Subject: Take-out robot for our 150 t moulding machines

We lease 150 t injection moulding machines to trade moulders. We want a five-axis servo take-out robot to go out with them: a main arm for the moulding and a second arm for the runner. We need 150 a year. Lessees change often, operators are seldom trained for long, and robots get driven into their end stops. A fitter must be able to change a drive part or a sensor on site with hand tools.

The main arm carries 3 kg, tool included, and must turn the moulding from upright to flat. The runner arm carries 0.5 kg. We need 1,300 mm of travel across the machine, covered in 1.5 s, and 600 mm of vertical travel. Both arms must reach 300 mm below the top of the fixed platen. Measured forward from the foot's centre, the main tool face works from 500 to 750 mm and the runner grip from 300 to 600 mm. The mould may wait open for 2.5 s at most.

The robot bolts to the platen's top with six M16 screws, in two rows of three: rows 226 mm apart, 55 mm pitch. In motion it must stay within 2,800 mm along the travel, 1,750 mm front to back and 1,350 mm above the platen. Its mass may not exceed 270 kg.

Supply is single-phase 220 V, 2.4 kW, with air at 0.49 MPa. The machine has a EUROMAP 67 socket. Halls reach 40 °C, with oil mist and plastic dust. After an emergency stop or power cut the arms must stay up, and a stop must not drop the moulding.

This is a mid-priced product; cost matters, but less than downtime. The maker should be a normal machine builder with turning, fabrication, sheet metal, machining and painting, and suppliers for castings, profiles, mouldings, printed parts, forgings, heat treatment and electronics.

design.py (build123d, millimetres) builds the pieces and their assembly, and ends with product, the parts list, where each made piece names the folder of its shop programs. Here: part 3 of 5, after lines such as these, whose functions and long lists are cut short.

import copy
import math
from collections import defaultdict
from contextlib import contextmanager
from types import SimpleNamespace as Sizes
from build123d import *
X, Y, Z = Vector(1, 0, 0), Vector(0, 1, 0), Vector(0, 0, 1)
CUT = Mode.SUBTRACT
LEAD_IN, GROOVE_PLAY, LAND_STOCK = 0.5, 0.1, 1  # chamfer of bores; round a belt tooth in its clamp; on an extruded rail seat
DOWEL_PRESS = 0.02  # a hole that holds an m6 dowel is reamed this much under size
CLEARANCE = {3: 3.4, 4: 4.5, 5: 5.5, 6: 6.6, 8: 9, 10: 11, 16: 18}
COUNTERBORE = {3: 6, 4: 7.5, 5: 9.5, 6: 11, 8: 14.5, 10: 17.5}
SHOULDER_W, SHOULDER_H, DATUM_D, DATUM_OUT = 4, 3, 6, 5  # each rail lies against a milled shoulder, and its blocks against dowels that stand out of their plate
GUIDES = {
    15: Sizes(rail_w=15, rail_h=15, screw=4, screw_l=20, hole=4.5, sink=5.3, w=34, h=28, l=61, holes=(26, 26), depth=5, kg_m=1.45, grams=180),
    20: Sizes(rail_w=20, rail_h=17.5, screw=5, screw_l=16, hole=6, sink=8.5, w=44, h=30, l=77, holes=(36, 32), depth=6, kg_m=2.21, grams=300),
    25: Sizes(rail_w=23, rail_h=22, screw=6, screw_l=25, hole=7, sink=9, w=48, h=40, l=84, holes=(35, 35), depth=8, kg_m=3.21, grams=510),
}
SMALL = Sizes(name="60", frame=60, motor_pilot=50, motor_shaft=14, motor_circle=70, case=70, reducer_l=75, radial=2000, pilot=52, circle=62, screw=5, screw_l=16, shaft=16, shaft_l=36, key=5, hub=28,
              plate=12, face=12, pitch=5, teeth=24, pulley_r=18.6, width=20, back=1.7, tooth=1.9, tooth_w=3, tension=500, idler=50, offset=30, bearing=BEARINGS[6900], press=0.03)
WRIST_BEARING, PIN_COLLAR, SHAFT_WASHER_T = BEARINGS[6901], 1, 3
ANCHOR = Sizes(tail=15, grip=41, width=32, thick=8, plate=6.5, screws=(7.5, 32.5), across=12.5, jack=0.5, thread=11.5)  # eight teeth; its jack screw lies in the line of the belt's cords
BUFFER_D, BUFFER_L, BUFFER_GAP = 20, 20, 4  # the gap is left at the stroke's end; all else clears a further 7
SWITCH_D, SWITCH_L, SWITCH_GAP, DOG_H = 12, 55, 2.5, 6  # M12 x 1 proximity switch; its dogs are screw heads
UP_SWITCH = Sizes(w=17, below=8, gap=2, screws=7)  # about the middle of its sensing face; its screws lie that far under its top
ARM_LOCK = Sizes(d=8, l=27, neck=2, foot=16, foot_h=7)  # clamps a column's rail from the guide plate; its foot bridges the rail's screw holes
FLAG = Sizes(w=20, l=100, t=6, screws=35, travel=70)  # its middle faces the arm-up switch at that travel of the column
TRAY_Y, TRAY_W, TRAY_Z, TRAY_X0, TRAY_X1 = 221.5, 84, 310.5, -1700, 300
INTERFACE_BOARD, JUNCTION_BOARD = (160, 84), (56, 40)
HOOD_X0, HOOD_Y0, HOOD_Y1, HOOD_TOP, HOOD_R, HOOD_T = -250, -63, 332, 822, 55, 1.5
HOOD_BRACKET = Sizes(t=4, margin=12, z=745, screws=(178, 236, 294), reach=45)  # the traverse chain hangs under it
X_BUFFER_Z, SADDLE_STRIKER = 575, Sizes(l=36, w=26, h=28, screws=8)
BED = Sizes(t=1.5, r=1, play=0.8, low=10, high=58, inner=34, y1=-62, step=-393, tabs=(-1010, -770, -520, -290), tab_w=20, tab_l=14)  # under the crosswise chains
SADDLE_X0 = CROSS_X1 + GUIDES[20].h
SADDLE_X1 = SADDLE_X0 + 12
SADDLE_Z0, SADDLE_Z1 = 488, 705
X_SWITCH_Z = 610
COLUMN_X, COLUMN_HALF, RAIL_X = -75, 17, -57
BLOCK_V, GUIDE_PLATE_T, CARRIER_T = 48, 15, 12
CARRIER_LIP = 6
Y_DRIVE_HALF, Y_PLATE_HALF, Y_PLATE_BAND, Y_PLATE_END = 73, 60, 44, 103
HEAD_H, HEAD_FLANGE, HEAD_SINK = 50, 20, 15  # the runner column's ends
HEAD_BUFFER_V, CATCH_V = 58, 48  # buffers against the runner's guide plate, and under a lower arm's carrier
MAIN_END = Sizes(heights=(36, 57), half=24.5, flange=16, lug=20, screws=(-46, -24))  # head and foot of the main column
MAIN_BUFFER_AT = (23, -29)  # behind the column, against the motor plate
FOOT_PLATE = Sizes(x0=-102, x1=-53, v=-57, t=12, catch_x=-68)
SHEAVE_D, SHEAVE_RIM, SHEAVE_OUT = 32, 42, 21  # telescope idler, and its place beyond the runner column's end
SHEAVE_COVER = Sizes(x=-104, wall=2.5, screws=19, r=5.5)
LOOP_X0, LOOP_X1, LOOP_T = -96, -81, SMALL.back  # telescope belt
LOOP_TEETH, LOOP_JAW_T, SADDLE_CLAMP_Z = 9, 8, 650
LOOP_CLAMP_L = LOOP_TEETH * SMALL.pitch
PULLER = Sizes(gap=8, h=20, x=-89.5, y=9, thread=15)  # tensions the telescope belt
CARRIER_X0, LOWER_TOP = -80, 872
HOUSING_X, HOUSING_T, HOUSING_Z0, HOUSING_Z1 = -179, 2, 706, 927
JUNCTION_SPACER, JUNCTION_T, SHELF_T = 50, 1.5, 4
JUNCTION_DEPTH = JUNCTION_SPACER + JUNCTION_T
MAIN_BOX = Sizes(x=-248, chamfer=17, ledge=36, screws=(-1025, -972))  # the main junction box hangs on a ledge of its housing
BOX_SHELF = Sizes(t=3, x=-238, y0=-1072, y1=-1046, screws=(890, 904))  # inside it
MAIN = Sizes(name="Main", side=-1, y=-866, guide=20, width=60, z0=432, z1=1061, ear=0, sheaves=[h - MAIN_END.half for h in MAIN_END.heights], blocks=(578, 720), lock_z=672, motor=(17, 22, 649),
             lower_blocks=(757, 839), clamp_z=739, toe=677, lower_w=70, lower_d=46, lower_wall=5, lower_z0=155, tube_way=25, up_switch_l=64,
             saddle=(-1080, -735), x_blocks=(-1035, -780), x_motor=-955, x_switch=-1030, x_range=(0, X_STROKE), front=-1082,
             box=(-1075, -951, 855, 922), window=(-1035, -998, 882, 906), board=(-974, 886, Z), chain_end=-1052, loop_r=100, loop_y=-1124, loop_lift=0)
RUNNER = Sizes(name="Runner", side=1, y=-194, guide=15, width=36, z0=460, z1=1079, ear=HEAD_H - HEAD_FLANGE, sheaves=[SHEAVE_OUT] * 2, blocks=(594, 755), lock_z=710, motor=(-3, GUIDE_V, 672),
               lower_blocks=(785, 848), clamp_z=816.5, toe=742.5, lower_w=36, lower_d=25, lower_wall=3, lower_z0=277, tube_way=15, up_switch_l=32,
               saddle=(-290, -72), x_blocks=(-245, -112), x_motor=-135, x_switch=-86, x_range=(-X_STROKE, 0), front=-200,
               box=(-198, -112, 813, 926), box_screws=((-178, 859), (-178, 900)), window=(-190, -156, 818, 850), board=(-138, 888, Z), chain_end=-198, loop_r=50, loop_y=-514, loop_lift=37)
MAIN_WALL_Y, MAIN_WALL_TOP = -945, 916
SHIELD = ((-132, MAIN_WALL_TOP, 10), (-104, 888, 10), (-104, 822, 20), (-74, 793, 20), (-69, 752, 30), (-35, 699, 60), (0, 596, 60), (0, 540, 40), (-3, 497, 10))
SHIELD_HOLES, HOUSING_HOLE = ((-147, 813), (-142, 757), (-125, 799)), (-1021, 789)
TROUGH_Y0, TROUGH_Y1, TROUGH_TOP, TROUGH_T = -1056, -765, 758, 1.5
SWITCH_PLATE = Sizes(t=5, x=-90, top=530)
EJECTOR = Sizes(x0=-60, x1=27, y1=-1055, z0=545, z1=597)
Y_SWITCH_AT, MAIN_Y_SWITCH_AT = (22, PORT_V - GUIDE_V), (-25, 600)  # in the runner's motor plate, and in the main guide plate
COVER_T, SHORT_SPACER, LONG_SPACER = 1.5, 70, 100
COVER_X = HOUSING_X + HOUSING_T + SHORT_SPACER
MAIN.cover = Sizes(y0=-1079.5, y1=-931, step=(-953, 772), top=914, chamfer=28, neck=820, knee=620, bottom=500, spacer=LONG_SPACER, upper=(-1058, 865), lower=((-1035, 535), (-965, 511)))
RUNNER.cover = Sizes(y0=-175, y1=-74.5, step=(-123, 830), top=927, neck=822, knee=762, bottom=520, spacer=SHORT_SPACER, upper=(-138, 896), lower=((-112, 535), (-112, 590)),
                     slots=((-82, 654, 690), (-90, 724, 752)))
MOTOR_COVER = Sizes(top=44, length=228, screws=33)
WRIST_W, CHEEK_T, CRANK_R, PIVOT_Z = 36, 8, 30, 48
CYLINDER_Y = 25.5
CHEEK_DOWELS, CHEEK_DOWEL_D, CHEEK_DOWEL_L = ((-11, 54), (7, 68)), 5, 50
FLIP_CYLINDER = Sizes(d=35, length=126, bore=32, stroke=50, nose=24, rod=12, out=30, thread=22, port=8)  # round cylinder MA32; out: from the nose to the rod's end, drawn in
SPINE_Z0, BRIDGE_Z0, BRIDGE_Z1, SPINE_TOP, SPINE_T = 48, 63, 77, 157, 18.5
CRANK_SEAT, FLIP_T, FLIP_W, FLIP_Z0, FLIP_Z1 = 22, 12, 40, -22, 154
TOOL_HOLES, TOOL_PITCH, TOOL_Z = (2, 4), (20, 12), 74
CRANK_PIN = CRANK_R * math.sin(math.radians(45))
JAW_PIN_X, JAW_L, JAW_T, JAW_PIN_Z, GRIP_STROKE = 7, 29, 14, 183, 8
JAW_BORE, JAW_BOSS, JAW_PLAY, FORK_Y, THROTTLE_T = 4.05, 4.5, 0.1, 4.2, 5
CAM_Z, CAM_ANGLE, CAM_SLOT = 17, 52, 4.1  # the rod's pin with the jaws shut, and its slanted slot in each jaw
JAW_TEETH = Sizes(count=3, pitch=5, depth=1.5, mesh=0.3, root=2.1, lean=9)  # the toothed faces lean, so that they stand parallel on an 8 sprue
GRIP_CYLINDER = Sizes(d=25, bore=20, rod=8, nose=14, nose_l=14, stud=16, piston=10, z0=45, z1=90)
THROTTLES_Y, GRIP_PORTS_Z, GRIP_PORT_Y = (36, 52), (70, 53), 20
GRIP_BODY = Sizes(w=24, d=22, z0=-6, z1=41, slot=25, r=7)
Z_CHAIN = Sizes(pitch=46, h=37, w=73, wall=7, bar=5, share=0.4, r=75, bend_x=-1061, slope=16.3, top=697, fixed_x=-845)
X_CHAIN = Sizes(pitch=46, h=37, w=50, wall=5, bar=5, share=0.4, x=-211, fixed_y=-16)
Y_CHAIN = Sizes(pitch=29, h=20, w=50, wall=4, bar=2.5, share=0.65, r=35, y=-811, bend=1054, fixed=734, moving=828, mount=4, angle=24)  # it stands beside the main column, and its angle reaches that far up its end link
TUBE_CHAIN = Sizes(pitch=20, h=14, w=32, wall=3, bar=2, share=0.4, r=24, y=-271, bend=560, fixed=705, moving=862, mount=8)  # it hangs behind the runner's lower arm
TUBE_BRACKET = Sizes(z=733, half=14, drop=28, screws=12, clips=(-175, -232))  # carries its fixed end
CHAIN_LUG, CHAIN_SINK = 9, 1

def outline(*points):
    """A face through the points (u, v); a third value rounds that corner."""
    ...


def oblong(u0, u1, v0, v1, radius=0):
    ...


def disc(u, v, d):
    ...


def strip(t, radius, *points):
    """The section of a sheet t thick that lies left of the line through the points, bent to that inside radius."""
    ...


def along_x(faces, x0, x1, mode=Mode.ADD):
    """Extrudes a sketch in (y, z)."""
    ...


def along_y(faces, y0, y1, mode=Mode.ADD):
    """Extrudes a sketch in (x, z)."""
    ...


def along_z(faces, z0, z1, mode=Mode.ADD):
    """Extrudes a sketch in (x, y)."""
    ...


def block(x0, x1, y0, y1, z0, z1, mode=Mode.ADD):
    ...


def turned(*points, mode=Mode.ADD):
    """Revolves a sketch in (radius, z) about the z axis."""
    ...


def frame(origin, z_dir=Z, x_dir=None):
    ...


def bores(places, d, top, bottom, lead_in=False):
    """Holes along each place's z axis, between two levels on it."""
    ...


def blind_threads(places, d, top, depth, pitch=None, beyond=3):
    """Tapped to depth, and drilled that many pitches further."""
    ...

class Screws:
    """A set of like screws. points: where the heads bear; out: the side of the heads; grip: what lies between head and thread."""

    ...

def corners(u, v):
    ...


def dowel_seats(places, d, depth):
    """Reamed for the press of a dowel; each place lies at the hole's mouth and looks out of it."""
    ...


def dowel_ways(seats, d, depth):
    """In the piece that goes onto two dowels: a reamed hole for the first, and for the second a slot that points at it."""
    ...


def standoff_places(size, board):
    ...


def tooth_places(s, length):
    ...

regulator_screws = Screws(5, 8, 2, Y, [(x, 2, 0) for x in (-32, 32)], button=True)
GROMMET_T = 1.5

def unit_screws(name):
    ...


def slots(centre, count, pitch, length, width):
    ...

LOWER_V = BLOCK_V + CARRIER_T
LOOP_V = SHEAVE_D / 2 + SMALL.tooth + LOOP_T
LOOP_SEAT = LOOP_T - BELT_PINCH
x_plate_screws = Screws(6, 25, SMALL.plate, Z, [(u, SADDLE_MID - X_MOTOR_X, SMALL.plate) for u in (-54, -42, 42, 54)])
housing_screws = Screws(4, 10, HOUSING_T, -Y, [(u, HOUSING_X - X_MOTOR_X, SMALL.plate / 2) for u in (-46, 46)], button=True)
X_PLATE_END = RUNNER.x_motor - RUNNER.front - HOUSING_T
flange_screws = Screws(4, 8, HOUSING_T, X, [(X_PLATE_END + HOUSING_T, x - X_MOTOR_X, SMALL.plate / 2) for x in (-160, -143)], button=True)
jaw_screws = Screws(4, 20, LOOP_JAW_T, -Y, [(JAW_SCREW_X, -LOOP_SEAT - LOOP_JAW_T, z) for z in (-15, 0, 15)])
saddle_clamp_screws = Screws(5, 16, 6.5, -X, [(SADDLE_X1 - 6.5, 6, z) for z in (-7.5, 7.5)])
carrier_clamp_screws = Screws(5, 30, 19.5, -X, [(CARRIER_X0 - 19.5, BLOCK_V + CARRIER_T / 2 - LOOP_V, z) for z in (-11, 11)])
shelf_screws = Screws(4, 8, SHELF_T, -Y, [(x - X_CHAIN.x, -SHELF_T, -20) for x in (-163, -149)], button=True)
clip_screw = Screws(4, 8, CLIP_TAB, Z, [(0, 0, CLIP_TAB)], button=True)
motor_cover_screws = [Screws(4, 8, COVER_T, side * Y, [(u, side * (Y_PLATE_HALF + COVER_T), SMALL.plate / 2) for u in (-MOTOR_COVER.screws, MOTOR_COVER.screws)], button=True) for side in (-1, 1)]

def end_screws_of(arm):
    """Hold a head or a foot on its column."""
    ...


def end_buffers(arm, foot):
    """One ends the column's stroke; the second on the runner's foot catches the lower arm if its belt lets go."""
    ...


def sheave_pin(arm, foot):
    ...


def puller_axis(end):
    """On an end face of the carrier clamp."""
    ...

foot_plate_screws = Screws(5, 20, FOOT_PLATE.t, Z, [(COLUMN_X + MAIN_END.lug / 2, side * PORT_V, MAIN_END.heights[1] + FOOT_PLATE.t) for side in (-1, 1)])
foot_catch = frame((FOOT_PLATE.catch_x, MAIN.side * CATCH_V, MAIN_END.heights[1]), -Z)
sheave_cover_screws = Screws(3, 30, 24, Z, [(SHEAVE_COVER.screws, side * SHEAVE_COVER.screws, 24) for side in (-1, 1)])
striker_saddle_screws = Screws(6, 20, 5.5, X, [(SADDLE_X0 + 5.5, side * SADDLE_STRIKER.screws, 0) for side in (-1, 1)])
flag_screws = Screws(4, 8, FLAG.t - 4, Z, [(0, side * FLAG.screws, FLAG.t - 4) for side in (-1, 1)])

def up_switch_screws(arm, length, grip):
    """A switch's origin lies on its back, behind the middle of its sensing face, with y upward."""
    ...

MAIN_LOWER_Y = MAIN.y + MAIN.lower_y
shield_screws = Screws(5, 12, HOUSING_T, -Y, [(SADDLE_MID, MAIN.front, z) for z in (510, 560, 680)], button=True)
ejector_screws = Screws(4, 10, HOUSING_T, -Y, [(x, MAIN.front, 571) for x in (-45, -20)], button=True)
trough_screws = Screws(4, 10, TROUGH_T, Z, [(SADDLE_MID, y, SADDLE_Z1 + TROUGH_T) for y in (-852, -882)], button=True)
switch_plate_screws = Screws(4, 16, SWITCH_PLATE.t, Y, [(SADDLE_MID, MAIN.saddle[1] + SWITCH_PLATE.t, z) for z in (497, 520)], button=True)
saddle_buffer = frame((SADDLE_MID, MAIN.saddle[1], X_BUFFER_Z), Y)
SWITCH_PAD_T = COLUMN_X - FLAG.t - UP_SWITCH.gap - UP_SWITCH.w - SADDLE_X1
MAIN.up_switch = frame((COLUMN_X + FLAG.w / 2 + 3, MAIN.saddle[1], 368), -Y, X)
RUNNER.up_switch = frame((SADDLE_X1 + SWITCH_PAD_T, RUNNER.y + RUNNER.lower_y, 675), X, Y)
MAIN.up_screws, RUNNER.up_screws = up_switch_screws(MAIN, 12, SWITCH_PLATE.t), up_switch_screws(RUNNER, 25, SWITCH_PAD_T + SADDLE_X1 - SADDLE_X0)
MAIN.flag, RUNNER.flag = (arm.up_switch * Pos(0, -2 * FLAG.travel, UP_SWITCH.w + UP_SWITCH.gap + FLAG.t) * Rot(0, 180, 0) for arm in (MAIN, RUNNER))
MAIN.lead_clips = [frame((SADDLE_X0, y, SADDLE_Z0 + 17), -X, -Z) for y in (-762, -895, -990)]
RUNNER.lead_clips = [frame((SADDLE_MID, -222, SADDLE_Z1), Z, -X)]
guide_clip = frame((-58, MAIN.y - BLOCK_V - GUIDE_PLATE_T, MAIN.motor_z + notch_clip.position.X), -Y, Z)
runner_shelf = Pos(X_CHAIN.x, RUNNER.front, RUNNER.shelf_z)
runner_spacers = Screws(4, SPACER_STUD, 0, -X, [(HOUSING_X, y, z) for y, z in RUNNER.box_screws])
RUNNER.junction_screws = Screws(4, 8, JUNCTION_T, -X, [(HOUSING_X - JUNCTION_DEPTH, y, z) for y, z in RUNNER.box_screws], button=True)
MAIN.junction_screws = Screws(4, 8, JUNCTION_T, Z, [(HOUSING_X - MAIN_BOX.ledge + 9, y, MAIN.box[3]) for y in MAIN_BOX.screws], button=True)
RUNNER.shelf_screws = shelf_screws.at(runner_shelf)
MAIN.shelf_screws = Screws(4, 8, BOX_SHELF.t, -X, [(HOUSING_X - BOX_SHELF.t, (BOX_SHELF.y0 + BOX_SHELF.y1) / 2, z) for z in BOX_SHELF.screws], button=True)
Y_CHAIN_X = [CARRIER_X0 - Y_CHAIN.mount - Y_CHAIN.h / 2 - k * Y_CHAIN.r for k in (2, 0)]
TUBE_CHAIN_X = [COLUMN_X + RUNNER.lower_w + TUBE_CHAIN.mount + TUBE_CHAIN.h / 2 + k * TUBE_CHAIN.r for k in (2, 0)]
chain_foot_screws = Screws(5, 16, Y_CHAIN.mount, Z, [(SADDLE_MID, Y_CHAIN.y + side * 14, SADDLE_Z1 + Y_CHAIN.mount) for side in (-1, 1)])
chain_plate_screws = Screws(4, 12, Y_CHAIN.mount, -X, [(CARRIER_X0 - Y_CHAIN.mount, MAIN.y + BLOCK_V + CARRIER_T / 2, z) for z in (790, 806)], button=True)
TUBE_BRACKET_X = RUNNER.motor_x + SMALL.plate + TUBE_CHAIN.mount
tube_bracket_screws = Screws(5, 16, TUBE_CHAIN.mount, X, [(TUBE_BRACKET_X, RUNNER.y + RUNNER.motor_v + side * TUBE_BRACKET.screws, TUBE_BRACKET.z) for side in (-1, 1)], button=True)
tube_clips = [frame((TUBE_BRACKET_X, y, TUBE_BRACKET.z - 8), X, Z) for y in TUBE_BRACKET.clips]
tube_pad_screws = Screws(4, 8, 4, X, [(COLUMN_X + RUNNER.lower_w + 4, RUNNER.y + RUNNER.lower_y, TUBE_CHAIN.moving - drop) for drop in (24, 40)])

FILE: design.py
def make_motor_cover():
    """Open below; its origin is that of the drive set, with x upward."""
    c, t, w, relief = MOTOR_COVER, COVER_T, Y_PLATE_HALF + COVER_T, 2 * COVER_T + 1
    top, low = c.top + t, -Y_PLATE_BAND
    with BuildPart() as cover:
        along_z(strip(t, t, (low, -w), (top, -w), (top, w), (low, w)), SMALL.plate + 0.5, c.length + t - relief)
        along_y(strip(t, t, (top, SMALL.plate + 0.5), (top, c.length + t), (low, c.length + t)), relief - w, w - relief)
        for side in (-1, 1):
            along_y(outline((low, 0, 2), (c.top - 3, 0, 2), (c.top - 3, SMALL.plate + 0.5), (low, SMALL.plate + 0.5)), side * (w - t), side * w)
        along_z(slots((-4, 0), 7, 12, 56, 5), c.length, c.length + t, CUT)
        for screws in motor_cover_screws:
            screws.clear()
    return cover.part


def make_saddle_plate(arm):
    y0, y1 = arm.saddle
    with BuildPart() as plate:
        along_x(oblong(y0, y1, SADDLE_Z0, SADDLE_Z1, 3), SADDLE_X0, SADDLE_X1)
        arm.saddle_screws.clear(sink=5.5)
        arm.plate_screws.at(arm.origin).clear(sink=6.5)
        dowel_ways([arm.origin * place for place in arm.plate_dowels], 8, SADDLE_X1 - SADDLE_X0)
        dowel_seats(arm.saddle_datums, DATUM_D, SADDLE_X1 - SADDLE_X0)
        striker_saddle_screws.at(arm.striker).clear(sink=6.5)
        saddle_clamp_screws.at(arm.origin * arm.saddle_clamp).clear(sink=5.5)
        x_plate_screws.at(arm.x_drive).tap()
        for screws in (unit_screws(arm.valve[0]).at(arm.valve[1]), arm.saddle_spacers):
            screws.tap(through=SADDLE_X1 - SADDLE_X0)
        along_x(disc(arm.x_switch, X_SWITCH_Z, SWITCH_D), SADDLE_X0, SADDLE_X1, CUT)
        if arm is MAIN:
            clip_screw.at(*arm.lead_clips).tap(through=SADDLE_X1 - SADDLE_X0)
            for screws in (shield_screws, trough_screws, switch_plate_screws, chain_foot_screws):
                screws.tap()
            blind_threads([saddle_buffer], 5, 0, 10)
        else:
            arm.up_screws.at(arm.up_switch).clear()
            clip_screw.at(*arm.lead_clips).tap()
    return plate.part


def make_saddle_striker():
    """Meets a crosswise buffer, between the guide blocks."""
    s = SADDLE_STRIKER
    with BuildPart() as striker:
        along_x(oblong(-s.l / 2, s.l / 2, -s.w / 2, s.w / 2, 2), SADDLE_X0 - s.h, SADDLE_X0)
        striker_saddle_screws.tap()
    return striker.part


def make_guide_plate(arm):
    """The runner's has a gap for the pulley and the idlers, and its upper and lower edges meet the column's buffers."""
    s, x, gap_x, step, heel = arm.side, arm.motor_x, -36, COLUMN_X - 8, SADDLE_Z0 + 2
    low, high = arm.motor_z - Y_DRIVE_HALF, arm.motor_z + Y_DRIVE_HALF
    if arm is MAIN:
        (bottom, top), gap = (arm.motor_z + side * Y_PLATE_END for side in (-1, 1)), []
    else:
        (bottom, top), gap = arm.struck, [(x, low), (gap_x, low, 7), (gap_x, high, 7), (x, high)]
    with BuildPart() as plate:
        along_y(outline((SADDLE_X1, heel), (step, heel, 5), (step, bottom, 7), (x, bottom), *gap, (x, top), (step, top, 5), (SADDLE_X1, SADDLE_Z1, 5)), s * BLOCK_V, s * (BLOCK_V + GUIDE_PLATE_T))
        arm.guide_screws.clear()
        arm.plate_screws.tap()
        dowel_seats(arm.plate_dowels, 8, 13)
        dowel_seats(arm.guide_datums, DATUM_D, GUIDE_PLATE_T)
        bores([arm.lock], ARM_LOCK.d, 0, -GUIDE_PLATE_T)
        arm.y_plate_screws.at(arm.y_drive).tap()
        if arm is MAIN:
            along_y(disc(*MAIN_Y_SWITCH_AT, SWITCH_D), s * BLOCK_V, s * (BLOCK_V + GUIDE_PLATE_T), CUT)
            clip_screw.at(arm.origin.inverse() * guide_clip).tap(through=GUIDE_PLATE_T)
    return plate.part


def column_section(arm, stock=0.0):
    x1, land, edge, top = COLUMN_X + arm.width, 16, RAIL_X - GUIDES[arm.guide].rail_w / 2, arm.seat + SHOULDER_H
    half = [(x1, COLUMN_HALF, 1), (RAIL_X + land, COLUMN_HALF, 0), (RAIL_X + land, arm.seat + stock, 0), (edge + stock / 2, arm.seat + stock, 0), (edge + stock / 2, top, 0), (edge - SHOULDER_W, top, 0),
            (edge - SHOULDER_W, COLUMN_HALF, 0), (COLUMN_X, COLUMN_HALF, 1)]
    return [*half, *[(x, -v, r) for x, v, r in half[::-1]]], [(COLUMN_X + 5, -6, 2), (x1 - 5, -6, 2), (x1 - 5, 6, 2), (COLUMN_X + 5, 6, 2)]


def make_column(arm):
    outer, void = column_section(arm)
    with BuildPart() as column:
        along_z(outline(*outer), arm.z0, arm.z1)
        along_z(outline(*void), arm.z0, arm.z1, CUT)
        arm.rail_screws.tap(through=arm.seat - 6)
        end_screws_of(arm).at(*[place for _, place in arm.ends]).tap()
        arm.dogs.tap(through=(COLUMN_HALF - 6) * (arm is MAIN))
    return column.part


def make_runner_end(foot):
    """Head or foot of the runner column: it carries a sheave, its buffers and, in its ear, the jack of the drive belt."""
    arm = RUNNER
    x1, tip, hand = RAIL_X + 18, arm.belt_x + 11, arm.ends[foot][0]
    back, nose, jack, catch = -hand * COLUMN_HALF, hand * (HEAD_BUFFER_V + BUFFER_D / 2), hand * (arm.belt_v + ANCHOR.jack), -hand * (CATCH_V + BUFFER_D / 2)
    front = jack + hand * 8
    heel = [(COLUMN_X, catch), (x1, catch), (x1, back, 11)] if foot else [(COLUMN_X, back), (x1, back)]
    with BuildPart() as end:
        along_z(outline(*heel, (tip, jack - hand * 8, 4), (tip, front, 4), (x1, front), (COLUMN_X, front)), arm.ear, arm.ear + HEAD_FLANGE)
        block(COLUMN_X, x1, back, front, 0, HEAD_H)
        block(COLUMN_X, x1, back, nose, 0, HEAD_FLANGE)
        if foot:
            block(COLUMN_X, x1, back, catch, BUFFER_L, HEAD_H)
        end_screws_of(arm).clear(sink=HEAD_SINK)
        along_z(disc(arm.belt_x, jack, CLEARANCE[5]), 0, HEAD_H, CUT)
        bores([sheave_pin(arm, foot)], SMALL.bearing.bore, 0, -SMALL.plate - 3, lead_in=True)
        blind_threads(end_buffers(arm, foot), 5, 0, 10)
    return end.part


def make_main_end(foot):
    """Head or foot of the main column: a sheave in front; the drive belt's jack and a buffer behind the column. The foot is a flange with a lug for its sheave."""
    b, (hand, place), (x, v), reach = MAIN_END, MAIN.ends[foot], MAIN_BUFFER_AT, BUFFER_D / 2 + 1
    height, pin = b.heights[foot], sheave_pin(MAIN, foot)
    plan = [(COLUMN_X, -b.half, 0), (COLUMN_X, b.half, 0), (COLUMN_X + MAIN.width, b.half, 4), (x + reach, v + reach, 4), (x + reach, v - reach, 4), (x - reach, v - reach, 4), (x - 3 * reach, -b.half, 12)]
    with BuildPart() as end:
        along_z(outline(*[(u, hand * w, r) for u, w, r in plan]), 0, b.flange if foot else height)
        block(COLUMN_X, COLUMN_X + b.lug, -b.half, b.half, 0, height)
        end_screws_of(MAIN).clear(sink=0 if foot else height - b.flange)
        MAIN.jacks[not foot].at(place.inverse()).clear(sink=0 if foot else height - HEAD_FLANGE)
        bores([pin], SMALL.bearing.bore, 0, -SMALL.plate - 3, lead_in=True)
        sheave_cover_screws.at(pin).tap()
        blind_threads(end_buffers(MAIN, foot), 5, 0, 9)
        if foot:
            foot_plate_screws.tap()
    return end.part


def make_sheave_cover():
    """Its origin is that of the sheave's pin, with x away from the column; it is open toward the belt."""
    c, half = SHEAVE_COVER, MAIN_END.half
    depth, room = COLUMN_X - c.x, SHEAVE_RIM / 2 + 1
    with BuildPart() as cover:
        along_z(outline((-half, -half), (half, -half, c.r), (half, half, c.r), (-half, half)), 0, depth)
        along_z(outline((-half, -room), (room, -room, room), (room, room, room), (-half, room)), 0, depth - c.wall, CUT)
        along_z(disc(0, 0, SMALL.bearing.bore + 1), 0, depth, CUT)
        sheave_cover_screws.clear(sink=depth - sheave_cover_screws.grip)
    return cover.part


def make_sheave_guard():
    """The plate under the main column's foot; its buffer catches the lower arm if the belt lets go."""
    p, hand, z = FOOT_PLATE, -MAIN.side, MAIN_END.heights[1]
    with BuildPart() as guard:
        along_z(oblong(p.x0, p.x1, hand * p.v, hand * MAIN_END.half, 2), z, z + p.t)
        foot_plate_screws.clear()
        bores([foot_catch], 5, 0, -p.t)
    return guard.part

def make_telescope_belt(arm):
    """An open belt, teeth inward, whose ends lie in the carrier clamp and the puller. It is drawn closed and at rest on the column, with teeth only on the sheaves"""
    z0, z1, root, tip = arm.z0 - arm.sheaves[1], arm.z1 + arm.sheaves[0], LOOP_V - LOOP_T, SHEAVE_D / 2
    count, flank = round(math.pi * root / SMALL.pitch), SMALL.tooth_w / 2 - 0.1
    tooth = outline((root + 0.1, -flank), (tip, -0.6 * flank), (tip, 0.6 * flank), (root + 0.1, flank))
    with BuildPart() as belt:
        for r, mode in ((LOOP_V, Mode.ADD), (root, CUT)):
            along_x(oblong(-r, r, z0 - r, z1 + r, r), LOOP_X0, LOOP_X1, mode)
        along_x([Pos(0, z) * Rot(0, 0, way * 180 * k / count) * tooth for z, way in ((z1, 1), (z0, -1)) for k in range(count + 1)], LOOP_X0, LOOP_X1)
    return belt.part


def clamp_body(x0, x1, height):
    """The origin of the clamps, the puller and their jaw lies on the belt's back, at the floor of the rebate that takes it."""
    block(x0, x1, -LOOP_SEAT, height, -LOOP_CLAMP_L / 2, LOOP_CLAMP_L / 2)
    block(LOOP_X0 - 0.5, x1, -LOOP_SEAT, 0, -LOOP_CLAMP_L / 2, LOOP_CLAMP_L / 2, CUT)


def make_saddle_clamp():
    with BuildPart() as clamp:
        clamp_body(SADDLE_X1, CARRIER_X0, 12)
        jaw_screws.tap(through=12 + LOOP_SEAT)
        saddle_clamp_screws.tap()
    return clamp.part


def make_carrier_clamp():
    with BuildPart() as clamp:
        clamp_body(SADDLE_X1 + 1, CARRIER_X0, LOWER_V - LOOP_V)
        jaw_screws.tap()
        carrier_clamp_screws.clear(sink=5.5)
        blind_threads([puller_axis(end) for end in (-1, 1)], 8, 0, PULLER.thread)  # either end up, for the two arms
    return clamp.part


def make_belt_puller():
    with BuildPart() as puller:
        clamp_body(SADDLE_X1 + 1, CARRIER_X0 - 0.5, PULLER.h)
        jaw_screws.tap()
        bores([puller_axis(1)], CLEARANCE[8], 0, -LOOP_CLAMP_L)
    return puller.part


def make_clamp_jaw():
    """It has a groove for every tooth along its length, and seats on the clamp beside the belt."""
    half, floor = SMALL.tooth_w / 2 + GROOVE_PLAY, -LOOP_T - SMALL.tooth - GROOVE_PLAY
    with BuildPart() as jaw:
        block(SADDLE_X1 + 1, CARRIER_X0, -LOOP_SEAT - LOOP_JAW_T, -LOOP_SEAT, -LOOP_CLAMP_L / 2, LOOP_CLAMP_L / 2)
        along_x([oblong(floor, 0, z - LOOP_CLAMP_L / 2 - half, z - LOOP_CLAMP_L / 2 + half) for z in tooth_places(SMALL, LOOP_CLAMP_L)], SADDLE_X1, CARRIER_X0, CUT)
        jaw_screws.clear()
    return jaw.part


def make_carrier(arm):
    """The guide blocks lie against its lip; its toe reaches under them, above the column's catch."""
    s, g = arm.side, GUIDES[arm.guide]
    edge, toe = RAIL_X + g.w / 2, arm.lower_blocks[0] - g.l / 2 - 2
    with BuildPart() as carrier:
        block(CARRIER_X0, edge + CARRIER_LIP, -s * BLOCK_V, -s * LOWER_V, arm.toe, LOWER_TOP)
        block(CARRIER_X0, edge + CARRIER_LIP, -s * BLOCK_V, -s * (CATCH_V - BUFFER_D / 2), arm.toe, toe)
        block(edge, edge + CARRIER_LIP, -s * BLOCK_V, -s * (CATCH_V - BUFFER_D / 2), toe + 14, LOWER_TOP)
        arm.carrier_screws.clear(sink=g.screw + 0.5)
        arm.lower_screws.tap(through=CARRIER_T)
        dowel_seats(arm.lower_dowels, DATUM_D, CARRIER_T)
        carrier_clamp_screws.at(arm.carrier_clamp).tap()
        if arm is MAIN:
            chain_plate_screws.at(arm.origin.inverse()).tap()
    return carrier.part


def lower_section(arm):
    x0, x1, y0, y1, t = COLUMN_X, COLUMN_X + arm.lower_w, arm.lower_y - arm.lower_d / 2, arm.lower_y + arm.lower_d / 2, arm.lower_wall
    return [[(x0 + k, y0 + k, r), (x1 - k, y0 + k, r), (x1 - k, y1 - k, r), (x0 + k, y1 - k, r)] for k, r in ((0, 2), (t, 1))]


TUBE_WAY_Z, GRIP_WAY_Z = 715, 350
MAIN.tube_ways = [frame((COLUMN_X, MAIN.lower_y, TUBE_WAY_Z), -X)]
RUNNER.tube_ways = [frame((COLUMN_X + RUNNER.lower_w, RUNNER.lower_y, GRIP_WAY_Z), X)]
tie_holes = [frame((COLUMN_X, MAIN_LOWER_Y + y, z), -X) for y, z in ((-4, 235), (-14, 235), (-1, 179))] + [frame((-22, MAIN_LOWER_Y - MAIN.lower_d / 2, z), -Y) for z in (337, 348)]
runner_tie_holes = [frame((RAIL_X + x, RUNNER.y + RUNNER.lower_y - RUNNER.lower_d / 2, z), -Y) for x, z in ((-6, 402), (6, 402), (0, 348))]
WRIST_WINDOWS = Sizes(x0=-50, x1=-12, z=((168, 232), (242, 326)))  # to the cylinder's reed switches and rear flow control, and to the tool ports
tool_ports = [frame((COLUMN_X + MAIN.lower_w, MAIN_LOWER_Y + y, z), X) for z in (290, 312) for y in (-9, 9)]  # two for vacuum, two for grippers


def make_lower_arm(arm):
    outer, void = lower_section(arm)
    into_arm = arm.origin.inverse()
    with BuildPart() as tube:
        along_z(outline(*outer), arm.lower_z0, LOWER_TOP)
        along_z(outline(*void), arm.lower_z0, LOWER_TOP, CUT)
        arm.lower_screws.clear()
        bores(arm.lower_screws.places, COUNTERBORE[5], arm.lower_d - arm.lower_wall, arm.lower_d - 2 * arm.lower_wall)  # ways for screw and key
        dowel_ways(arm.lower_dowels, DATUM_D, arm.lower_wall)
        bores(arm.tube_ways, arm.tube_way, 0, -arm.lower_wall)
        flag_screws.at(into_arm * arm.flag).tap(through=arm.lower_wall)
        if arm is MAIN:
            spine_screws.at(into_arm * wrist).tap(through=arm.lower_wall)
            for d, some in ((4, tie_holes), (10, tool_ports)):
                bores([into_arm * place for place in some], d, 0, -arm.lower_wall)
            w, back = WRIST_WINDOWS, arm.lower_y + arm.lower_d / 2
            along_y([oblong(w.x0, w.x1, z0, z1, 8) for z0, z1 in w.z], back - arm.lower_wall, back, CUT)
        else:
            for screws in (plug_screws, fitting_screws):
                screws.at(into_arm * gripper).clear()
            tube_pad_screws.at(into_arm).tap(through=arm.lower_wall)
            bores([into_arm * place for place in runner_tie_holes], 4.5, 0, -arm.lower_wall)
    return tube.part


def make_flag():
    """The steel target of an arm-up switch, which sees it over the top 35 of the column's stroke."""
    with BuildPart() as flag:
        along_z(oblong(-FLAG.w / 2, FLAG.w / 2, -FLAG.l / 2, FLAG.l / 2, 2), 0, FLAG.t)
        flag_screws.clear(sink=4)
    return flag.part


def housing_nuts(arm):
    return arm.wall_spacers, arm.shelf_screws, MAIN.junction_screws if arm is MAIN else runner_spacers


def housing_holes(arm):
    y0, y1, z0, z1 = arm.window
    along_x(oblong(y0 - GROMMET_T, y1 + GROMMET_T, z0 - GROMMET_T, z1 + GROMMET_T, 6), HOUSING_X, HOUSING_X + HOUSING_T, CUT)
    housing_screws.at(arm.x_drive).clear()
    for screws in housing_nuts(arm):
        screws.clinch(HOUSING_T)
    bores(standoff_places(JUNCTION_BOARD, arm.board_place), 4.2, 0, -HOUSING_T)


def make_main_housing():
    """The wall beside the crosswise motor, with a ledge for the junction box, and the shield that closes the saddle's cover in front."""
    front, flat, top, notch = MAIN.front, HOUSING_X + 2 * HOUSING_T, MAIN_WALL_TOP, HOUSING_Z0 + 4
    back, ledge = HOUSING_X + HOUSING_T, MAIN.box[3] - JUNCTION_T
    with BuildPart() as housing:
        along_z(strip(HOUSING_T, HOUSING_T, (HOUSING_X, MAIN_WALL_Y), (HOUSING_X, front), (flat + 10, front)), notch, top)
        block(HOUSING_X, back, MAIN.x_motor - X_PLATE_END, MAIN.x_motor + 60, HOUSING_Z0, TROUGH_TOP)
        along_y(strip(HOUSING_T, HOUSING_T, (back, top), (back, ledge), (HOUSING_X - MAIN_BOX.ledge, ledge)), MAIN_BOX.screws[0] - 15, MAIN_BOX.screws[1] + 15)
        along_y(outline((flat, top), *SHIELD, (SADDLE_X0, SHIELD[-1][1]), (SADDLE_X0, notch, 4), (flat, notch)), front, front + HOUSING_T)
        housing_holes(MAIN)
        along_x(disc(*HOUSING_HOLE, CLEARANCE[4]), HOUSING_X, HOUSING_X + HOUSING_T, CUT)
        along_y([disc(*at, CLEARANCE[5]) for at in SHIELD_HOLES], front, front + HOUSING_T, CUT)
        shield_screws.clear()
        ejector_screws.clear()
    return housing.part


def make_runner_housing():
    with BuildPart() as housing:
        along_z(strip(HOUSING_T, HOUSING_T, (HOUSING_X, RUNNER.saddle[1] - 6), (HOUSING_X, RUNNER.front), (HOUSING_X + 44, RUNNER.front)), HOUSING_Z0, HOUSING_Z1)
        housing_holes(RUNNER)
        flange_screws.at(RUNNER.x_drive).clear()
    return housing.part


def make_runner_junction_box():
    """A cover whose end is open where the chain meets it, so that it comes off without the cables."""
    y0, y1, z0, z1 = RUNNER.box
    x0, t = HOUSING_X - JUNCTION_DEPTH, JUNCTION_T
    relief = 2 * t + 1
    with BuildPart() as box:
        along_y(strip(t, t, (HOUSING_X, z1), (x0, z1), (x0, z0), (HOUSING_X, z0)), y0 + relief, y1 - relief)
        along_z(strip(t, t, (HOUSING_X, y1), (x0, y1), (x0, y0 + relief)), z0 + relief, z1 - relief)
        along_z(strip(t, t, (x0, y1 - relief), (x0, y0), (HOUSING_X, y0)), RUNNER.shelf_z + X_CHAIN.h + 1, z1 - relief)
        RUNNER.junction_screws.clear()
    return box.part


def make_main_junction_box():
    """It overhangs the housing by more than the chain, which ends inside it; its end is notched, so that it comes off without the chain."""
    y0, y1, z0, z1 = MAIN.box
    x0, cut, t = MAIN_BOX.x, MAIN_BOX.chamfer, JUNCTION_T
    relief, flat, wall, chain = 2 * t + 1, x0 + 2 * t, HOUSING_X - 0.5, X_CHAIN.x - X_CHAIN.w / 2 - 1
    low, high = z0 + cut + relief, z1 - relief
    skirt = [(flat, low), (flat + 1, z0 + cut - relief), (x0 + cut, z0), (wall, z0)]
    with BuildPart() as box:
        along_y(strip(t, t, (HOUSING_X + HOUSING_T, z1), (x0, z1), (x0, z0 + cut), (x0 + cut, z0), (wall, z0)), y0 + relief, y1 - relief)
        along_z(strip(t, t, (flat + 1, y1), (x0, y1), (x0, y0), (flat + 1, y0)), low, high)
        along_y(outline(*skirt, (wall, high), (flat, high)), y1 - t, y1)
        along_y(outline(*skirt, (wall, MAIN.shelf_z - 1), (chain, MAIN.shelf_z - 1, 0.8), (chain, high), (flat, high)), y0, y0 + t)
        MAIN.junction_screws.clear()
    return box.part


def make_box_shelf():
    """Carries the main chain's end inside the junction box."""
    s, z = BOX_SHELF, MAIN.shelf_z - BOX_SHELF.t
    with BuildPart() as shelf:
        along_y(strip(s.t, s.t, (s.x, z), (HOUSING_X, z), (HOUSING_X, s.screws[-1] + 8)), s.y0, s.y1)
        MAIN.shelf_screws.clear()
        MAIN.chain_screws.tap(through=s.t)
    return shelf.part


def cover_line(arm):
    """The outside of a saddle's cover, from its lower edge up to the housing."""
    c, wall = arm.cover, HOUSING_X + HOUSING_T
    neck, skirt = COVER_X + COVER_T, SADDLE_X1 + c.spacer + COVER_T
    shoulder = [(neck, c.top - c.chamfer), (neck - c.chamfer, c.top)] if arm is MAIN else [(neck, c.top)]
    return [(skirt, c.bottom), (skirt, c.knee), (neck, c.neck), *shoulder, (wall + 0.5, c.top)]


def make_saddle_cover(arm):
    """It steps back beside the vertical drive. The slots for the runner's cables are open, so that it comes off without them."""
    c, (step_y, step_z) = arm.cover, arm.cover.step
    with BuildPart() as cover:
        along_y(strip(COVER_T, COVER_T, *cover_line(arm)), c.y0, c.y1)
        if arm is MAIN:
            (skirt, _), (knee_x, knee_z), (neck_x, neck_z), *_ = cover_line(arm)
            up = Vector(neck_x - knee_x, neck_z - knee_z).normalized()
            edge, across = Vector(knee_x, knee_z) + up * ((step_z - knee_z) / up.Y), Z.cross(up) * 5
            along_y(outline(tuple(edge - across)[:2], tuple(edge + across)[:2], (skirt - 30, c.bottom), (skirt + 5, c.bottom), (skirt + 5, knee_z)), step_y, c.y1, CUT)
            cuts = [oblong(c.y0 - 10, EJECTOR.y1 + 1, EJECTOR.z0 - 1, EJECTOR.z1 + 1, 1)]
        else:
            cuts = [oblong(c.y0 - 10, step_y, c.bottom - 10, step_z, 4), *[oblong(step_y - 10, y, z0, z1, 6) for y, z0, z1 in c.slots]]
        for cut in cuts:
            along_x(cut, COVER_X - 1, 0, CUT)
        arm.cover_screws.clear()
    return cover.part


def make_cover_end():
    """Closes the runner's cover toward the hood, round the saddle and its motor plate."""
    c, t = RUNNER.cover, COVER_T
    skirt, wall, plate = SADDLE_X1 + c.spacer, HOUSING_X + HOUSING_T + 0.5, SADDLE_Z1 + SMALL.plate + 1
    mitre = t * math.tan(math.atan2(skirt - COVER_X, c.neck - c.knee) / 2)
    with BuildPart() as end:
        along_y(outline((skirt, c.bottom), (skirt, c.knee - mitre, t), (COVER_X, c.neck - mitre, 2 * t), (COVER_X, c.top - t, t), (wall, c.top - t), (wall, plate), (SADDLE_X1 + 1, plate, 1),
                        (SADDLE_X1 + 1, c.bottom)), c.y1 - t, c.y1)
    return end.part


def make_chain_shelf():
    with BuildPart() as shelf:
        along_x(strip(SHELF_T, SHELF_T, (0, -28), (0, 0), (-40, 0)), -X_CHAIN.w / 2 - 3, 71)
        shelf_screws.clear()
        RUNNER.chain_screws.at(runner_shelf.inverse()).tap(through=SHELF_T)
    return shelf.part


def make_trough():
    """Leads the wrist's tubes from the housing to the upright chain."""
    x, t = HOUSING_X - TROUGH_T, TROUGH_T
    with BuildPart() as trough:
        along_y(strip(t, t, (x, TROUGH_TOP), (x, SADDLE_Z1), (SADDLE_X1, SADDLE_Z1)), MAIN.x_motor + 61, Y_CHAIN.y - Y_CHAIN.w / 2 - 4)
        block(x, x + t, TROUGH_Y0, TROUGH_Y1, SADDLE_Z1 + 11, TROUGH_TOP)
        trough_screws.clear()
    return trough.part


def make_chain_foot():
    """An angle on the main saddle, for the fixed end of the upright chain; it ends under the first joint, which bends over it."""
    c, x = Y_CHAIN, Y_CHAIN_X[0] + Y_CHAIN.h / 2
    with BuildPart() as foot:
        along_y(strip(c.mount, c.mount, (x, c.fixed + c.angle), (x, SADDLE_Z1), (SADDLE_X1, SADDLE_Z1)), c.y - c.w / 2, c.y + c.w / 2)
        chain_foot_screws.clear()
        y_chain_fixed_screws.tap(through=c.mount)
    return foot.part


def make_chain_plate():
    """On the edge of the main carrier, for the moving end of the upright chain."""
    c, (_, stem, low) = Y_CHAIN, chain_plate_screws.places[0].position
    half = [(7, low - 8, 2), (7, c.moving, 3), (c.w / 2 + 1, c.moving, 2), (c.w / 2 + 1, c.moving + 30, 2)]
    with BuildPart() as plate:
        along_x(outline(*[(stem + y, z, r) for y, z, r in half], *[(stem - y, z, r) for y, z, r in half[::-1]]), CARRIER_X0 - c.mount, CARRIER_X0)
        chain_plate_screws.clear()
        y_chain_moving_screws.tap(through=c.mount)
    return plate.part


def make_tube_bracket():
    """Reaches from the runner's motor plate to the fixed end of the tube chain."""
    b, c, root = TUBE_BRACKET, TUBE_CHAIN, RUNNER.y + RUNNER.motor_v + TUBE_BRACKET.screws + 9
    y0, y1, low = c.y - c.w / 2 - 3, c.y + c.w / 2 + 3, c.fixed - b.drop
    with BuildPart() as bracket:
        along_x(outline((root, b.z - b.half, 3), (root, b.z + b.half, 3), (y0, b.z + b.half, 12), (y0, low, 3), (y1, low, 3), (y1, b.z - b.half, 8)), TUBE_BRACKET_X - c.mount, TUBE_BRACKET_X)
        tube_bracket_screws.clear()
        for screws in (tube_chain_fixed_screws, clip_screw.at(*tube_clips)):
            screws.tap(through=c.mount)
    return bracket.part


def make_tube_pad():
    """On the runner's lower arm, for the moving end of the tube chain."""
    c, x = TUBE_CHAIN, COLUMN_X + RUNNER.lower_w
    with BuildPart() as pad:
        along_x(oblong(c.y - c.w / 2, c.y + c.w / 2, c.moving - 48, c.moving, 2), x, x + c.mount)
        tube_pad_screws.clear(sink=c.mount - tube_pad_screws.grip)
        tube_chain_moving_screws.tap(through=c.mount)
    return pad.part


def make_switch_plate():
    """A narrow strip down from the saddle's end."""
    p, (x, y, z), half = SWITCH_PLATE, MAIN.up_switch.position, UP_SWITCH.w / 2 + 1.5
    top = z + MAIN.up_switch_l - UP_SWITCH.below
    with BuildPart() as plate:
        along_y(outline((SADDLE_X0, p.top, 2), (SADDLE_X0, SADDLE_Z0, 2), (p.x, SADDLE_Z0, 4), (p.x, top, 2), (x - half, top, 3), (x - half, top - 20, 2), (x + half, top - 20, 2), (x + half, SADDLE_Z0, 10),
                        (p.x, p.top, 10)), y, y + p.t)
        switch_plate_screws.clear()
        MAIN.up_screws.at(MAIN.up_switch).clear()
    return plate.part


def make_switch_pad():
    u = UP_SWITCH
    with BuildPart() as pad:
        along_z(oblong(-u.w / 2 - 2, u.w / 2 + 2, -u.below, RUNNER.up_switch_l - u.below, 2), -SWITCH_PAD_T, 0)
        RUNNER.up_screws.clear()
    return pad.part


def make_up_switch(arm):
    u = UP_SWITCH
    with BuildPart() as switch:
        along_z(oblong(-u.w / 2, u.w / 2, -u.below, arm.up_switch_l - u.below, 1), 0, u.w)
        up_switch_screws(arm, 0, 0).tap(through=9)
    return switch.part


def make_ejector():
    with BuildPart() as ejector:
        along_y(oblong(EJECTOR.x0, EJECTOR.x1, EJECTOR.z0, EJECTOR.z1, 2), MAIN.front + HOUSING_T, EJECTOR.y1)
        ejector_screws.tap(through=10)
    return ejector.part


def make_regulator():
    with BuildPart() as unit:
        block(-40, 40, 0, 2, -12, 12)
        block(-20, 20, 2, 46, -16, 16)
        along_z(disc(0, 26, 30), 16, 44)
        along_z(disc(0, 26, 34), -85, -16)
        along_y(disc(0, 0, 28), 46, 60)
        regulator_screws.clear()
    return unit.part


# ---------------------------------------------------------------- Wrist

wrist = Pos(COLUMN_X + MAIN.lower_w / 2, MAIN_LOWER_Y - CYLINDER_Y, PIVOT_Z)
SPINE_Y1 = CYLINDER_Y - MAIN.lower_d / 2
SPINE_Y0 = SPINE_Y1 - SPINE_T
YOKE_HALF, YOKE_TOP, YOKE_THREAD = 8, 24, 13.5
ROD_END = BRIDGE_Z0 - BRIDGE_Z1 - FLIP_CYLINDER.out - 2 * CRANK_PIN  # from the cylinder's shoulder, with the flip plate upright
PISTON_IN, PISTON_T = 80, 12
spine_screws = Screws(5, 16, 11, -Y, [(x, SPINE_Y1 - 11, z) for x in (-9, 9) for z in (120, 146)])
flip_stop = Screws(6, 8, 0, -Y, [(0, SPINE_Y0, 133)])
flip_screws = Screws(5, 16, FLIP_T - 5.5, -Y, [(x, -CRANK_SEAT - FLIP_T + 5.5, z) for x, z in corners(20, 14)])


def cheek_screws(side):
    return Screws(5, 12, 3, side * X, [(side * (WRIST_W / 2 + 3), y, z) for y, z in ((-7, 76), (0, 56))])


def cheek_dowels(side):
    """Each passes the body and both cheeks, and keeps the two bearings in line; its place lies on that cheek's outer face."""
    return [frame((side * (WRIST_W / 2 + CHEEK_T), y, z), side * X) for y, z in CHEEK_DOWELS]


def make_wrist_body():
    back, heel = CYLINDER_Y + 18, 8
    with BuildPart() as body:
        along_x(outline((SPINE_Y0, SPINE_Z0), (heel, SPINE_Z0), (heel, BRIDGE_Z0, 5.2), (back, BRIDGE_Z0), (back, BRIDGE_Z1), (SPINE_Y1, BRIDGE_Z1, 5.2), (SPINE_Y1, SPINE_TOP), (SPINE_Y0, SPINE_TOP)), -WRIST_W / 2, WRIST_W / 2)
        along_z(disc(0, CYLINDER_Y, FLIP_CYLINDER.nose), BRIDGE_Z0, BRIDGE_Z1, CUT)  # M24 x 2 nose of the cylinder
        spine_screws.clear(sink=SPINE_T - 11)
        flip_stop.tap()
        for side in (-1, 1):
            cheek_screws(side).tap()
        dowel_seats([place * Pos(0, 0, -CHEEK_T) for place in cheek_dowels(1)], CHEEK_DOWEL_D, WRIST_W)
    return body.part


def make_cheek(side):
    x0, x1, b = side * WRIST_W / 2, side * (WRIST_W / 2 + CHEEK_T), WRIST_BEARING
    with BuildPart() as cheek:
        along_x(outline((-19, -19, 19), (19, -19, 19), (19, BRIDGE_Z0, 6), (SPINE_Y1, 85, 3), (SPINE_Y0, 85, 3), (-19, 40, 20)), x0, x1)
        along_x(disc(0, 0, b.outside - 4), x0, x1, CUT)
        bores([frame((x0, 0, 0), -side * X)], b.seat, 0, -b.width, lead_in=True)
        cheek_screws(side).clear(sink=CHEEK_T - 3)
        dowel_seats(cheek_dowels(side), CHEEK_DOWEL_D, CHEEK_T)
    return cheek.part


def make_crank():
    half, r, tip = WRIST_W / 2 - 0.5, 13, CRANK_PIN + 12
    with BuildPart() as crank:
        along_x(outline((-CRANK_SEAT, -r), (r, -r, r), (r, r, r), (-CRANK_SEAT, r)), -half, half)
        along_x(outline((-CRANK_SEAT, -r), (CRANK_PIN, -tip, 8), (tip, -CRANK_PIN, 8), (r, r, r), (-CRANK_SEAT, r)), -half, -YOKE_HALF - 0.5)
        bores([frame((half, 0, 0), X)], WRIST_BEARING.bore - DOWEL_PRESS, 0, -2 * half, lead_in=True)
        bores([frame((-YOKE_HALF - 0.5, CRANK_PIN, -CRANK_PIN), X)], 8 - DOWEL_PRESS, 0, YOKE_HALF + 0.5 - half, lead_in=True)
        flip_screws.tap()
    return crank.part


def make_yoke():
    """Its origin is level with the crank pin, which runs in its slot. The rod is screwed in until its inner end of stroke lays the flip plate level, and locked by a nut."""
    front, back, slot = 16, CRANK_R + 10, 4.04
    with BuildPart() as yoke:
        along_x(outline((front, -10, 1), (back, -10, 6), (back, YOKE_TOP, 2), (front, YOKE_TOP, 1), (front, slot), (back - 5, slot, slot), (back - 5, -slot, slot), (front, -slot)), -YOKE_HALF, YOKE_HALF)
        blind_threads([Pos(0, CYLINDER_Y, 0)], 10, YOKE_TOP, YOKE_THREAD, pitch=1.25, beyond=2)
    return yoke.part


def make_flip_plate():
    with BuildPart() as plate:
        along_y(oblong(-FLIP_W / 2, FLIP_W / 2, FLIP_Z0, FLIP_Z1, 3), -CRANK_SEAT - FLIP_T, -CRANK_SEAT)
        flip_screws.clear(sink=5.5)
        (columns, rows), (across, up) = TOOL_HOLES, TOOL_PITCH
        tool = [((i - (columns - 1) / 2) * across, TOOL_Z + (k - (rows - 1) / 2) * up) for i in range(columns) for k in range(rows)]
        along_y([disc(x, z, 5) for x, z in (*tool, (0, FLIP_Z1 - 10))], -CRANK_SEAT - FLIP_T, -CRANK_SEAT, CUT)
    return plate.part


def make_flip_cylinder():
    """With a flow control in each port; its shoulder lies on z = 0."""
    c, nose = FLIP_CYLINDER, BRIDGE_Z0 - BRIDGE_Z1
    guide, low, high = c.rod / 2 + 0.03, PISTON_IN - c.stroke, PISTON_IN + PISTON_T + 0.02
    with BuildPart() as cylinder:
        turned((guide, nose), (c.nose / 2, nose), (c.nose / 2, 0), (c.d / 2, 0), (c.d / 2, c.length), (0, c.length), (0, high), (c.bore / 2, high), (c.bore / 2, low), (guide, low))
        along_x(disc(0, c.port, 10), c.d / 2 - 1, c.d / 2 + 11)
        along_z(disc(0, 0, 10), c.length, c.length + 12)
    return cylinder.part


def make_flip_rod():
    c, piston = FLIP_CYLINDER, PISTON_IN - 2 * CRANK_PIN
    with BuildPart() as rod:
        turned((0, ROD_END), (5, ROD_END), (5, ROD_END + c.thread), (c.rod / 2, ROD_END + c.thread), (c.rod / 2, piston), (c.bore / 2 - 0.04, piston), (c.bore / 2 - 0.04, piston + PISTON_T),
               (0, piston + PISTON_T))
    return rod.part


# ---------------------------------------------------------------- Runner gripper

gripper = Pos(RAIL_X, RUNNER.y + RUNNER.lower_y, JAW_PIN_Z)
PLUG_Z = RUNNER.lower_z0 - JAW_PIN_Z
plug_screws = Screws(4, 10, RUNNER.lower_wall, -Y, [(0, -RUNNER.lower_d / 2, PLUG_Z + z) for z in (26, 42)], button=True)
fitting_screws = Screws(4, 12, RUNNER.lower_wall + THROTTLE_T, -X, [(-RUNNER.lower_w / 2 - THROTTLE_T, y, PLUG_Z + 9) for y in (-4.5, 4.5)], button=True)
throttles = [frame((-RUNNER.lower_w / 2, y, PLUG_Z + 9), -X, Z) for y in THROTTLES_Y]
THROTTLE_HALF, THROTTLE_AXIS = 16, -6
PISTON_Z = GRIP_CYLINDER.z0 + 8 + GRIP_STROKE


def make_gripper_plug():
    x, y = RUNNER.lower_w / 2 - RUNNER.lower_wall, RUNNER.lower_d / 2 - RUNNER.lower_wall
    with BuildPart() as plug:
        along_z(oblong(-x, x - 0.4, -y, y - 0.4, 2), PLUG_Z, PLUG_Z + 50)
        blind_threads([frame((0, 0, PLUG_Z), -Z)], 8, 0, 14)
        plug_screws.tap()
        fitting_screws.tap()
    return plug.part


def make_throttle_plate():
    with BuildPart() as plate:
        along_x(oblong(-11, THROTTLES_Y[1] + 9, PLUG_Z, PLUG_Z + 18, 2), -RUNNER.lower_w / 2 - THROTTLE_T, -RUNNER.lower_w / 2)
        fitting_screws.clear()
        bores(throttles, 8.4, THROTTLE_T, 0)
    return plate.part


def make_throttle():
    """In-line flow control; the shoulder of its panel thread lies on z = 0."""
    with BuildPart() as throttle:
        turned((0, -10), (6, -10), (6, 0), (4, 0), (4, 10), (3, 10), (3, 16), (0, 16))
        along_x(disc(0, THROTTLE_AXIS, 9), -THROTTLE_HALF, THROTTLE_HALF)
    return throttle.part


def make_union():
    with BuildPart() as union:
        turned((2, -12), (5, -12), (5, 0), (7, 0), (7, 5), (5, 5), (5, 12), (2, 12))
    return union.part


def make_gripper_body():
    b = GRIP_BODY
    with BuildPart() as body:
        along_y(outline((-b.w / 2, b.z0, b.r), (b.w / 2, b.z0, b.r), (b.w / 2, b.z1), (-b.w / 2, b.z1)), -b.d / 2, b.d / 2)
        block(-b.w / 2, b.w / 2, -JAW_T / 2 - JAW_PLAY, JAW_T / 2 + JAW_PLAY, b.z0, b.slot, CUT)
        along_z(disc(0, 0, GRIP_CYLINDER.nose), b.slot, b.z1, CUT)  # M14 x 1.5 nose of the cylinder
        along_y(oblong(-CAM_SLOT / 2, CAM_SLOT / 2, CAM_Z - GRIP_STROKE - 3, CAM_Z + 3, CAM_SLOT / 2), -b.d / 2, b.d / 2, CUT)  # guides the rod's pin
        along_y([disc(side * JAW_PIN_X, 0, 4 - DOWEL_PRESS) for side in (-1, 1)], -b.d / 2, b.d / 2, CUT)
    return body.part


def on_cam(along, across=0, radius=0):
    """A point of a jaw's arm, measured from the rod's pin."""
    spot = Vector(-along, across).rotate(Axis.Z, -CAM_ANGLE)
    return spot.X, CAM_Z + spot.Y, radius


def make_jaw(counter):
    """The counter jaw's teeth lie half a pitch higher, so that a sprue is held at three points."""
    r, half, t, slot = JAW_BOSS, JAW_T / 2, JAW_TEETH, CAM_SLOT / 2
    inner, outer = JAW_PIN_X - r, JAW_PIN_X + r
    rises = [k * t.pitch / 2 for k in range(2 * t.count)]
    teeth = [(up * math.tan(math.radians(t.lean)) - t.mesh + t.depth * ((k + counter) % 2), up - JAW_L, t.root * ((k + counter) % 2) * (0 < up < rises[-1])) for k, up in enumerate(rises)]
    finger, run = [(outer, -5, 10), (4.5, -JAW_L, 1), *teeth, (inner + 1.5, -9, 6)], GRIP_STROKE
    with BuildPart() as jaw:
        along_y(outline((inner, r, r), (outer, r, r), *finger, (inner, -3, 6)), -half, half)
        along_y(outline((inner, r, 4), on_cam(-run, -r, 4), on_cam(r + 1, -r, r), on_cam(r + 1, r, r), on_cam(-run, r, 8), (outer, r + 1, 8), *finger, (inner, -3, 6)), FORK_Y, half)
        along_y(outline(on_cam(slot + 1, -slot, slot), on_cam(slot + 1, slot, slot), on_cam(-run - slot, slot, slot), on_cam(-run - slot, -slot, slot)), FORK_Y, half, CUT)
        along_y(disc(JAW_PIN_X, 0, JAW_BORE), -half, half, CUT)
    return jaw.part

def make_grip_cylinder():
    """Round cylinder with a threaded nose and a rear stud; it is drawn in the gripper's place."""
    c, guide, top = GRIP_CYLINDER, GRIP_CYLINDER.rod / 2 + 0.03, PISTON_Z + GRIP_CYLINDER.piston + 1
    with BuildPart() as cylinder:
        turned((guide, c.z0 - c.nose_l), (c.nose / 2, c.z0 - c.nose_l), (c.nose / 2, c.z0), (c.d / 2, c.z0), (c.d / 2, c.z1), (4, c.z1), (4, c.z1 + c.stud), (0, c.z1 + c.stud), (0, top), (c.bore / 2, top),
               (c.bore / 2, PISTON_Z - GRIP_STROKE - 0.02), (guide, PISTON_Z - GRIP_STROKE - 0.02))
        along_y([disc(0, z, 8) for z in GRIP_PORTS_Z], c.d / 2 - 1.5, GRIP_PORT_Y)
    return cylinder.part


def make_grip_rod():
    c, r, end = GRIP_CYLINDER, GRIP_CYLINDER.rod / 2, CAM_Z - 4.5
    with BuildPart() as rod:
        turned((0, end), (r, end), (r, PISTON_Z), (c.bore / 2 - 0.04, PISTON_Z), (c.bore / 2 - 0.04, PISTON_Z + c.piston), (0, PISTON_Z + c.piston))
        along_y(disc(0, CAM_Z, 4.03), -r, r, CUT)
    return rod.part


# ---------------------------------------------------------------- Cable chains
# Each is one bought chain of hinged links, whose bend rolls at half the speed of its end; it is drawn as two rigid runs, one that stays and one that travels

def chain_screws(chain, length, out, end, lateral, inward, distances, sides=(-1, 1), grip=None):
    """Screws through the solid lugs of an end link."""
    grip = grip or chain.h
    return Screws(4, length, grip, out, [Vector(end) + lateral * side * (chain.w - CHAIN_LUG) / 2 + inward * d + out * (grip - chain.h / 2) for side in sides for d in distances])


Z_CHAIN_LOW = TRAY_Z + Z_CHAIN.h / 2
Z_CHAIN_END = HOOD_X0 + HOOD_BRACKET.reach
z_chain_fixed_screws = chain_screws(Z_CHAIN, 40, Z, (Z_CHAIN.fixed_x, TRAY_Y, Z_CHAIN_LOW), Y, -X, (14, 34), grip=Z_CHAIN.h - 4)
z_chain_moving_screws = chain_screws(Z_CHAIN, 40, -Z, (Z_CHAIN_END, TRAY_Y, Z_CHAIN.top), Y, -X, (10, 26), grip=Z_CHAIN.h - CHAIN_SINK)
x_chain_inner_screws, x_chain_outer_screws = (chain_screws(X_CHAIN, 80, Z, (X_CHAIN.x, X_CHAIN.fixed_y, MAIN.chain_z - under), X, -Y, (12, 32), sides=(side,), grip=2 * X_CHAIN.h - 3 + under)
                                              for side, under in ((1, BED.t), (-1, 0)))
y_chain_fixed_screws, y_chain_moving_screws = (chain_screws(Y_CHAIN, 20, -X, (x, Y_CHAIN.y, z), Y, Z, (16,), grip=Y_CHAIN.h - 4) for x, z in zip(Y_CHAIN_X, (Y_CHAIN.fixed, Y_CHAIN.moving)))
tube_chain_fixed_screws, tube_chain_moving_screws = (chain_screws(TUBE_CHAIN, 20, X, (x, TUBE_CHAIN.y, z), Y, -Z, (10,)) for x, z in zip(TUBE_CHAIN_X, (TUBE_CHAIN.fixed, TUBE_CHAIN.moving)))


def run(a, b, pitch):
    a, b = Vector(*a), Vector(*b)
    count = max(round((b - a).length / pitch), 1)
    return [a + (b - a) * (k / count) for k in range(count)]


def bend(centre, r, start, sweep, pitch):
    count = max(round(math.radians(abs(sweep)) * r / pitch), 4)
    return [Vector(*centre) + Vector(r, 0).rotate(Axis.Z, start + sweep * k / count) for k in range(count)]


def z_chain_path():
    c = Z_CHAIN
    centre = (c.bend_x, Z_CHAIN_LOW + c.r)
    leave = Vector(*centre) + Vector(c.r, 0).rotate(Axis.Z, 90 + c.slope)
    crest = (leave.X + (c.top - leave.Y) / math.tan(math.radians(c.slope)), c.top)
    return [*run((c.fixed_x, Z_CHAIN_LOW), (c.bend_x, Z_CHAIN_LOW), c.pitch), *bend(centre, c.r, 270, c.slope - 180, c.pitch), *run((leave.X, leave.Y), crest, c.pitch),
            *run(crest, (Z_CHAIN_END, c.top), c.pitch), Vector(Z_CHAIN_END, c.top)]


def x_chain_path(arm):
    low, high, pitch = arm.chain_z, arm.chain_z + 2 * arm.loop_r, X_CHAIN.pitch
    return [*run((X_CHAIN.fixed_y, low), (arm.loop_y, low), pitch), *bend((arm.loop_y, low + arm.loop_r), arm.loop_r, 270, -180, pitch),
            *run((arm.loop_y, high), (arm.chain_end, high), pitch), Vector(arm.chain_end, high)]


def upright_path(c, x0, x1):
    """From the fixed end, round the bend above or below the ends, to the moving end."""
    turn = (180, -180) if c.bend > c.fixed else (0, -180)
    return [*run((x0, c.fixed), (x0, c.bend), c.pitch), *bend(((x0 + x1) / 2, c.bend), c.r, *turn, c.pitch), *run((x1, c.bend), (x1, c.moving), c.pitch), Vector(x1, c.moving)]


def make_chain(chain, path, along, middle, screws, keep):
    """Side plates with a pin at each joint, two cross bars on each link and lugs at both ends; keep is the box that holds this run."""
    ways = [(b - a).normalized() for a, b in zip(path, path[1:])]
    mitres = [Z.cross(a + b) / (1 + a.dot(b)) for a, b in zip(ways[:1] + ways, ways + ways[-1:])]
    half, wide = chain.h / 2, chain.w / 2

    def face(*spots):
        return outline(*[(p.X, p.Y) for p in spots])

    def patch(start, way, s0, s1, n0, n1):
        return face(*[start + way * s + Z.cross(way) * n for s, n in ((s0, n0), (s1, n0), (s1, n1), (s0, n1))])

    band = face(*[p + m * half for p, m in zip(path, mitres)], *[p - m * half for p, m in zip(path[::-1], mitres[::-1])])
    bars = [patch((a + b) / 2, way, -chain.share * (b - a).length / 2, chain.share * (b - a).length / 2, side * half, side * (half - chain.bar)) for a, b, way in zip(path, path[1:], ways) for side in (-1, 1)]
    lug = 1.2 * chain.pitch
    lugs = [patch(path[0], ways[0], 0, lug, -half, half), patch(path[-1], -ways[-1], 0, lug, -half, half)]
    pins = [disc(p.X, p.Y, chain.h / 6) for p in (*path[2:-2], path[-1] - ways[-1] * 7)]
    with BuildPart() as links:
        along(bars, middle - wide, middle + wide)
        for side in (-1, 1):
            along(band, middle + side * wide, middle + side * (wide - chain.wall))
            along(lugs, middle + side * wide, middle + side * (wide - CHAIN_LUG))
            along(pins, middle + side * wide, middle + side * (wide - 2), CUT)
        for some in screws:
            some.clear(sink=-some.grip % chain.h and 4)
        block(*keep, Mode.INTERSECT)
    return links.part


FAR, PARTING = 3000, 0.2
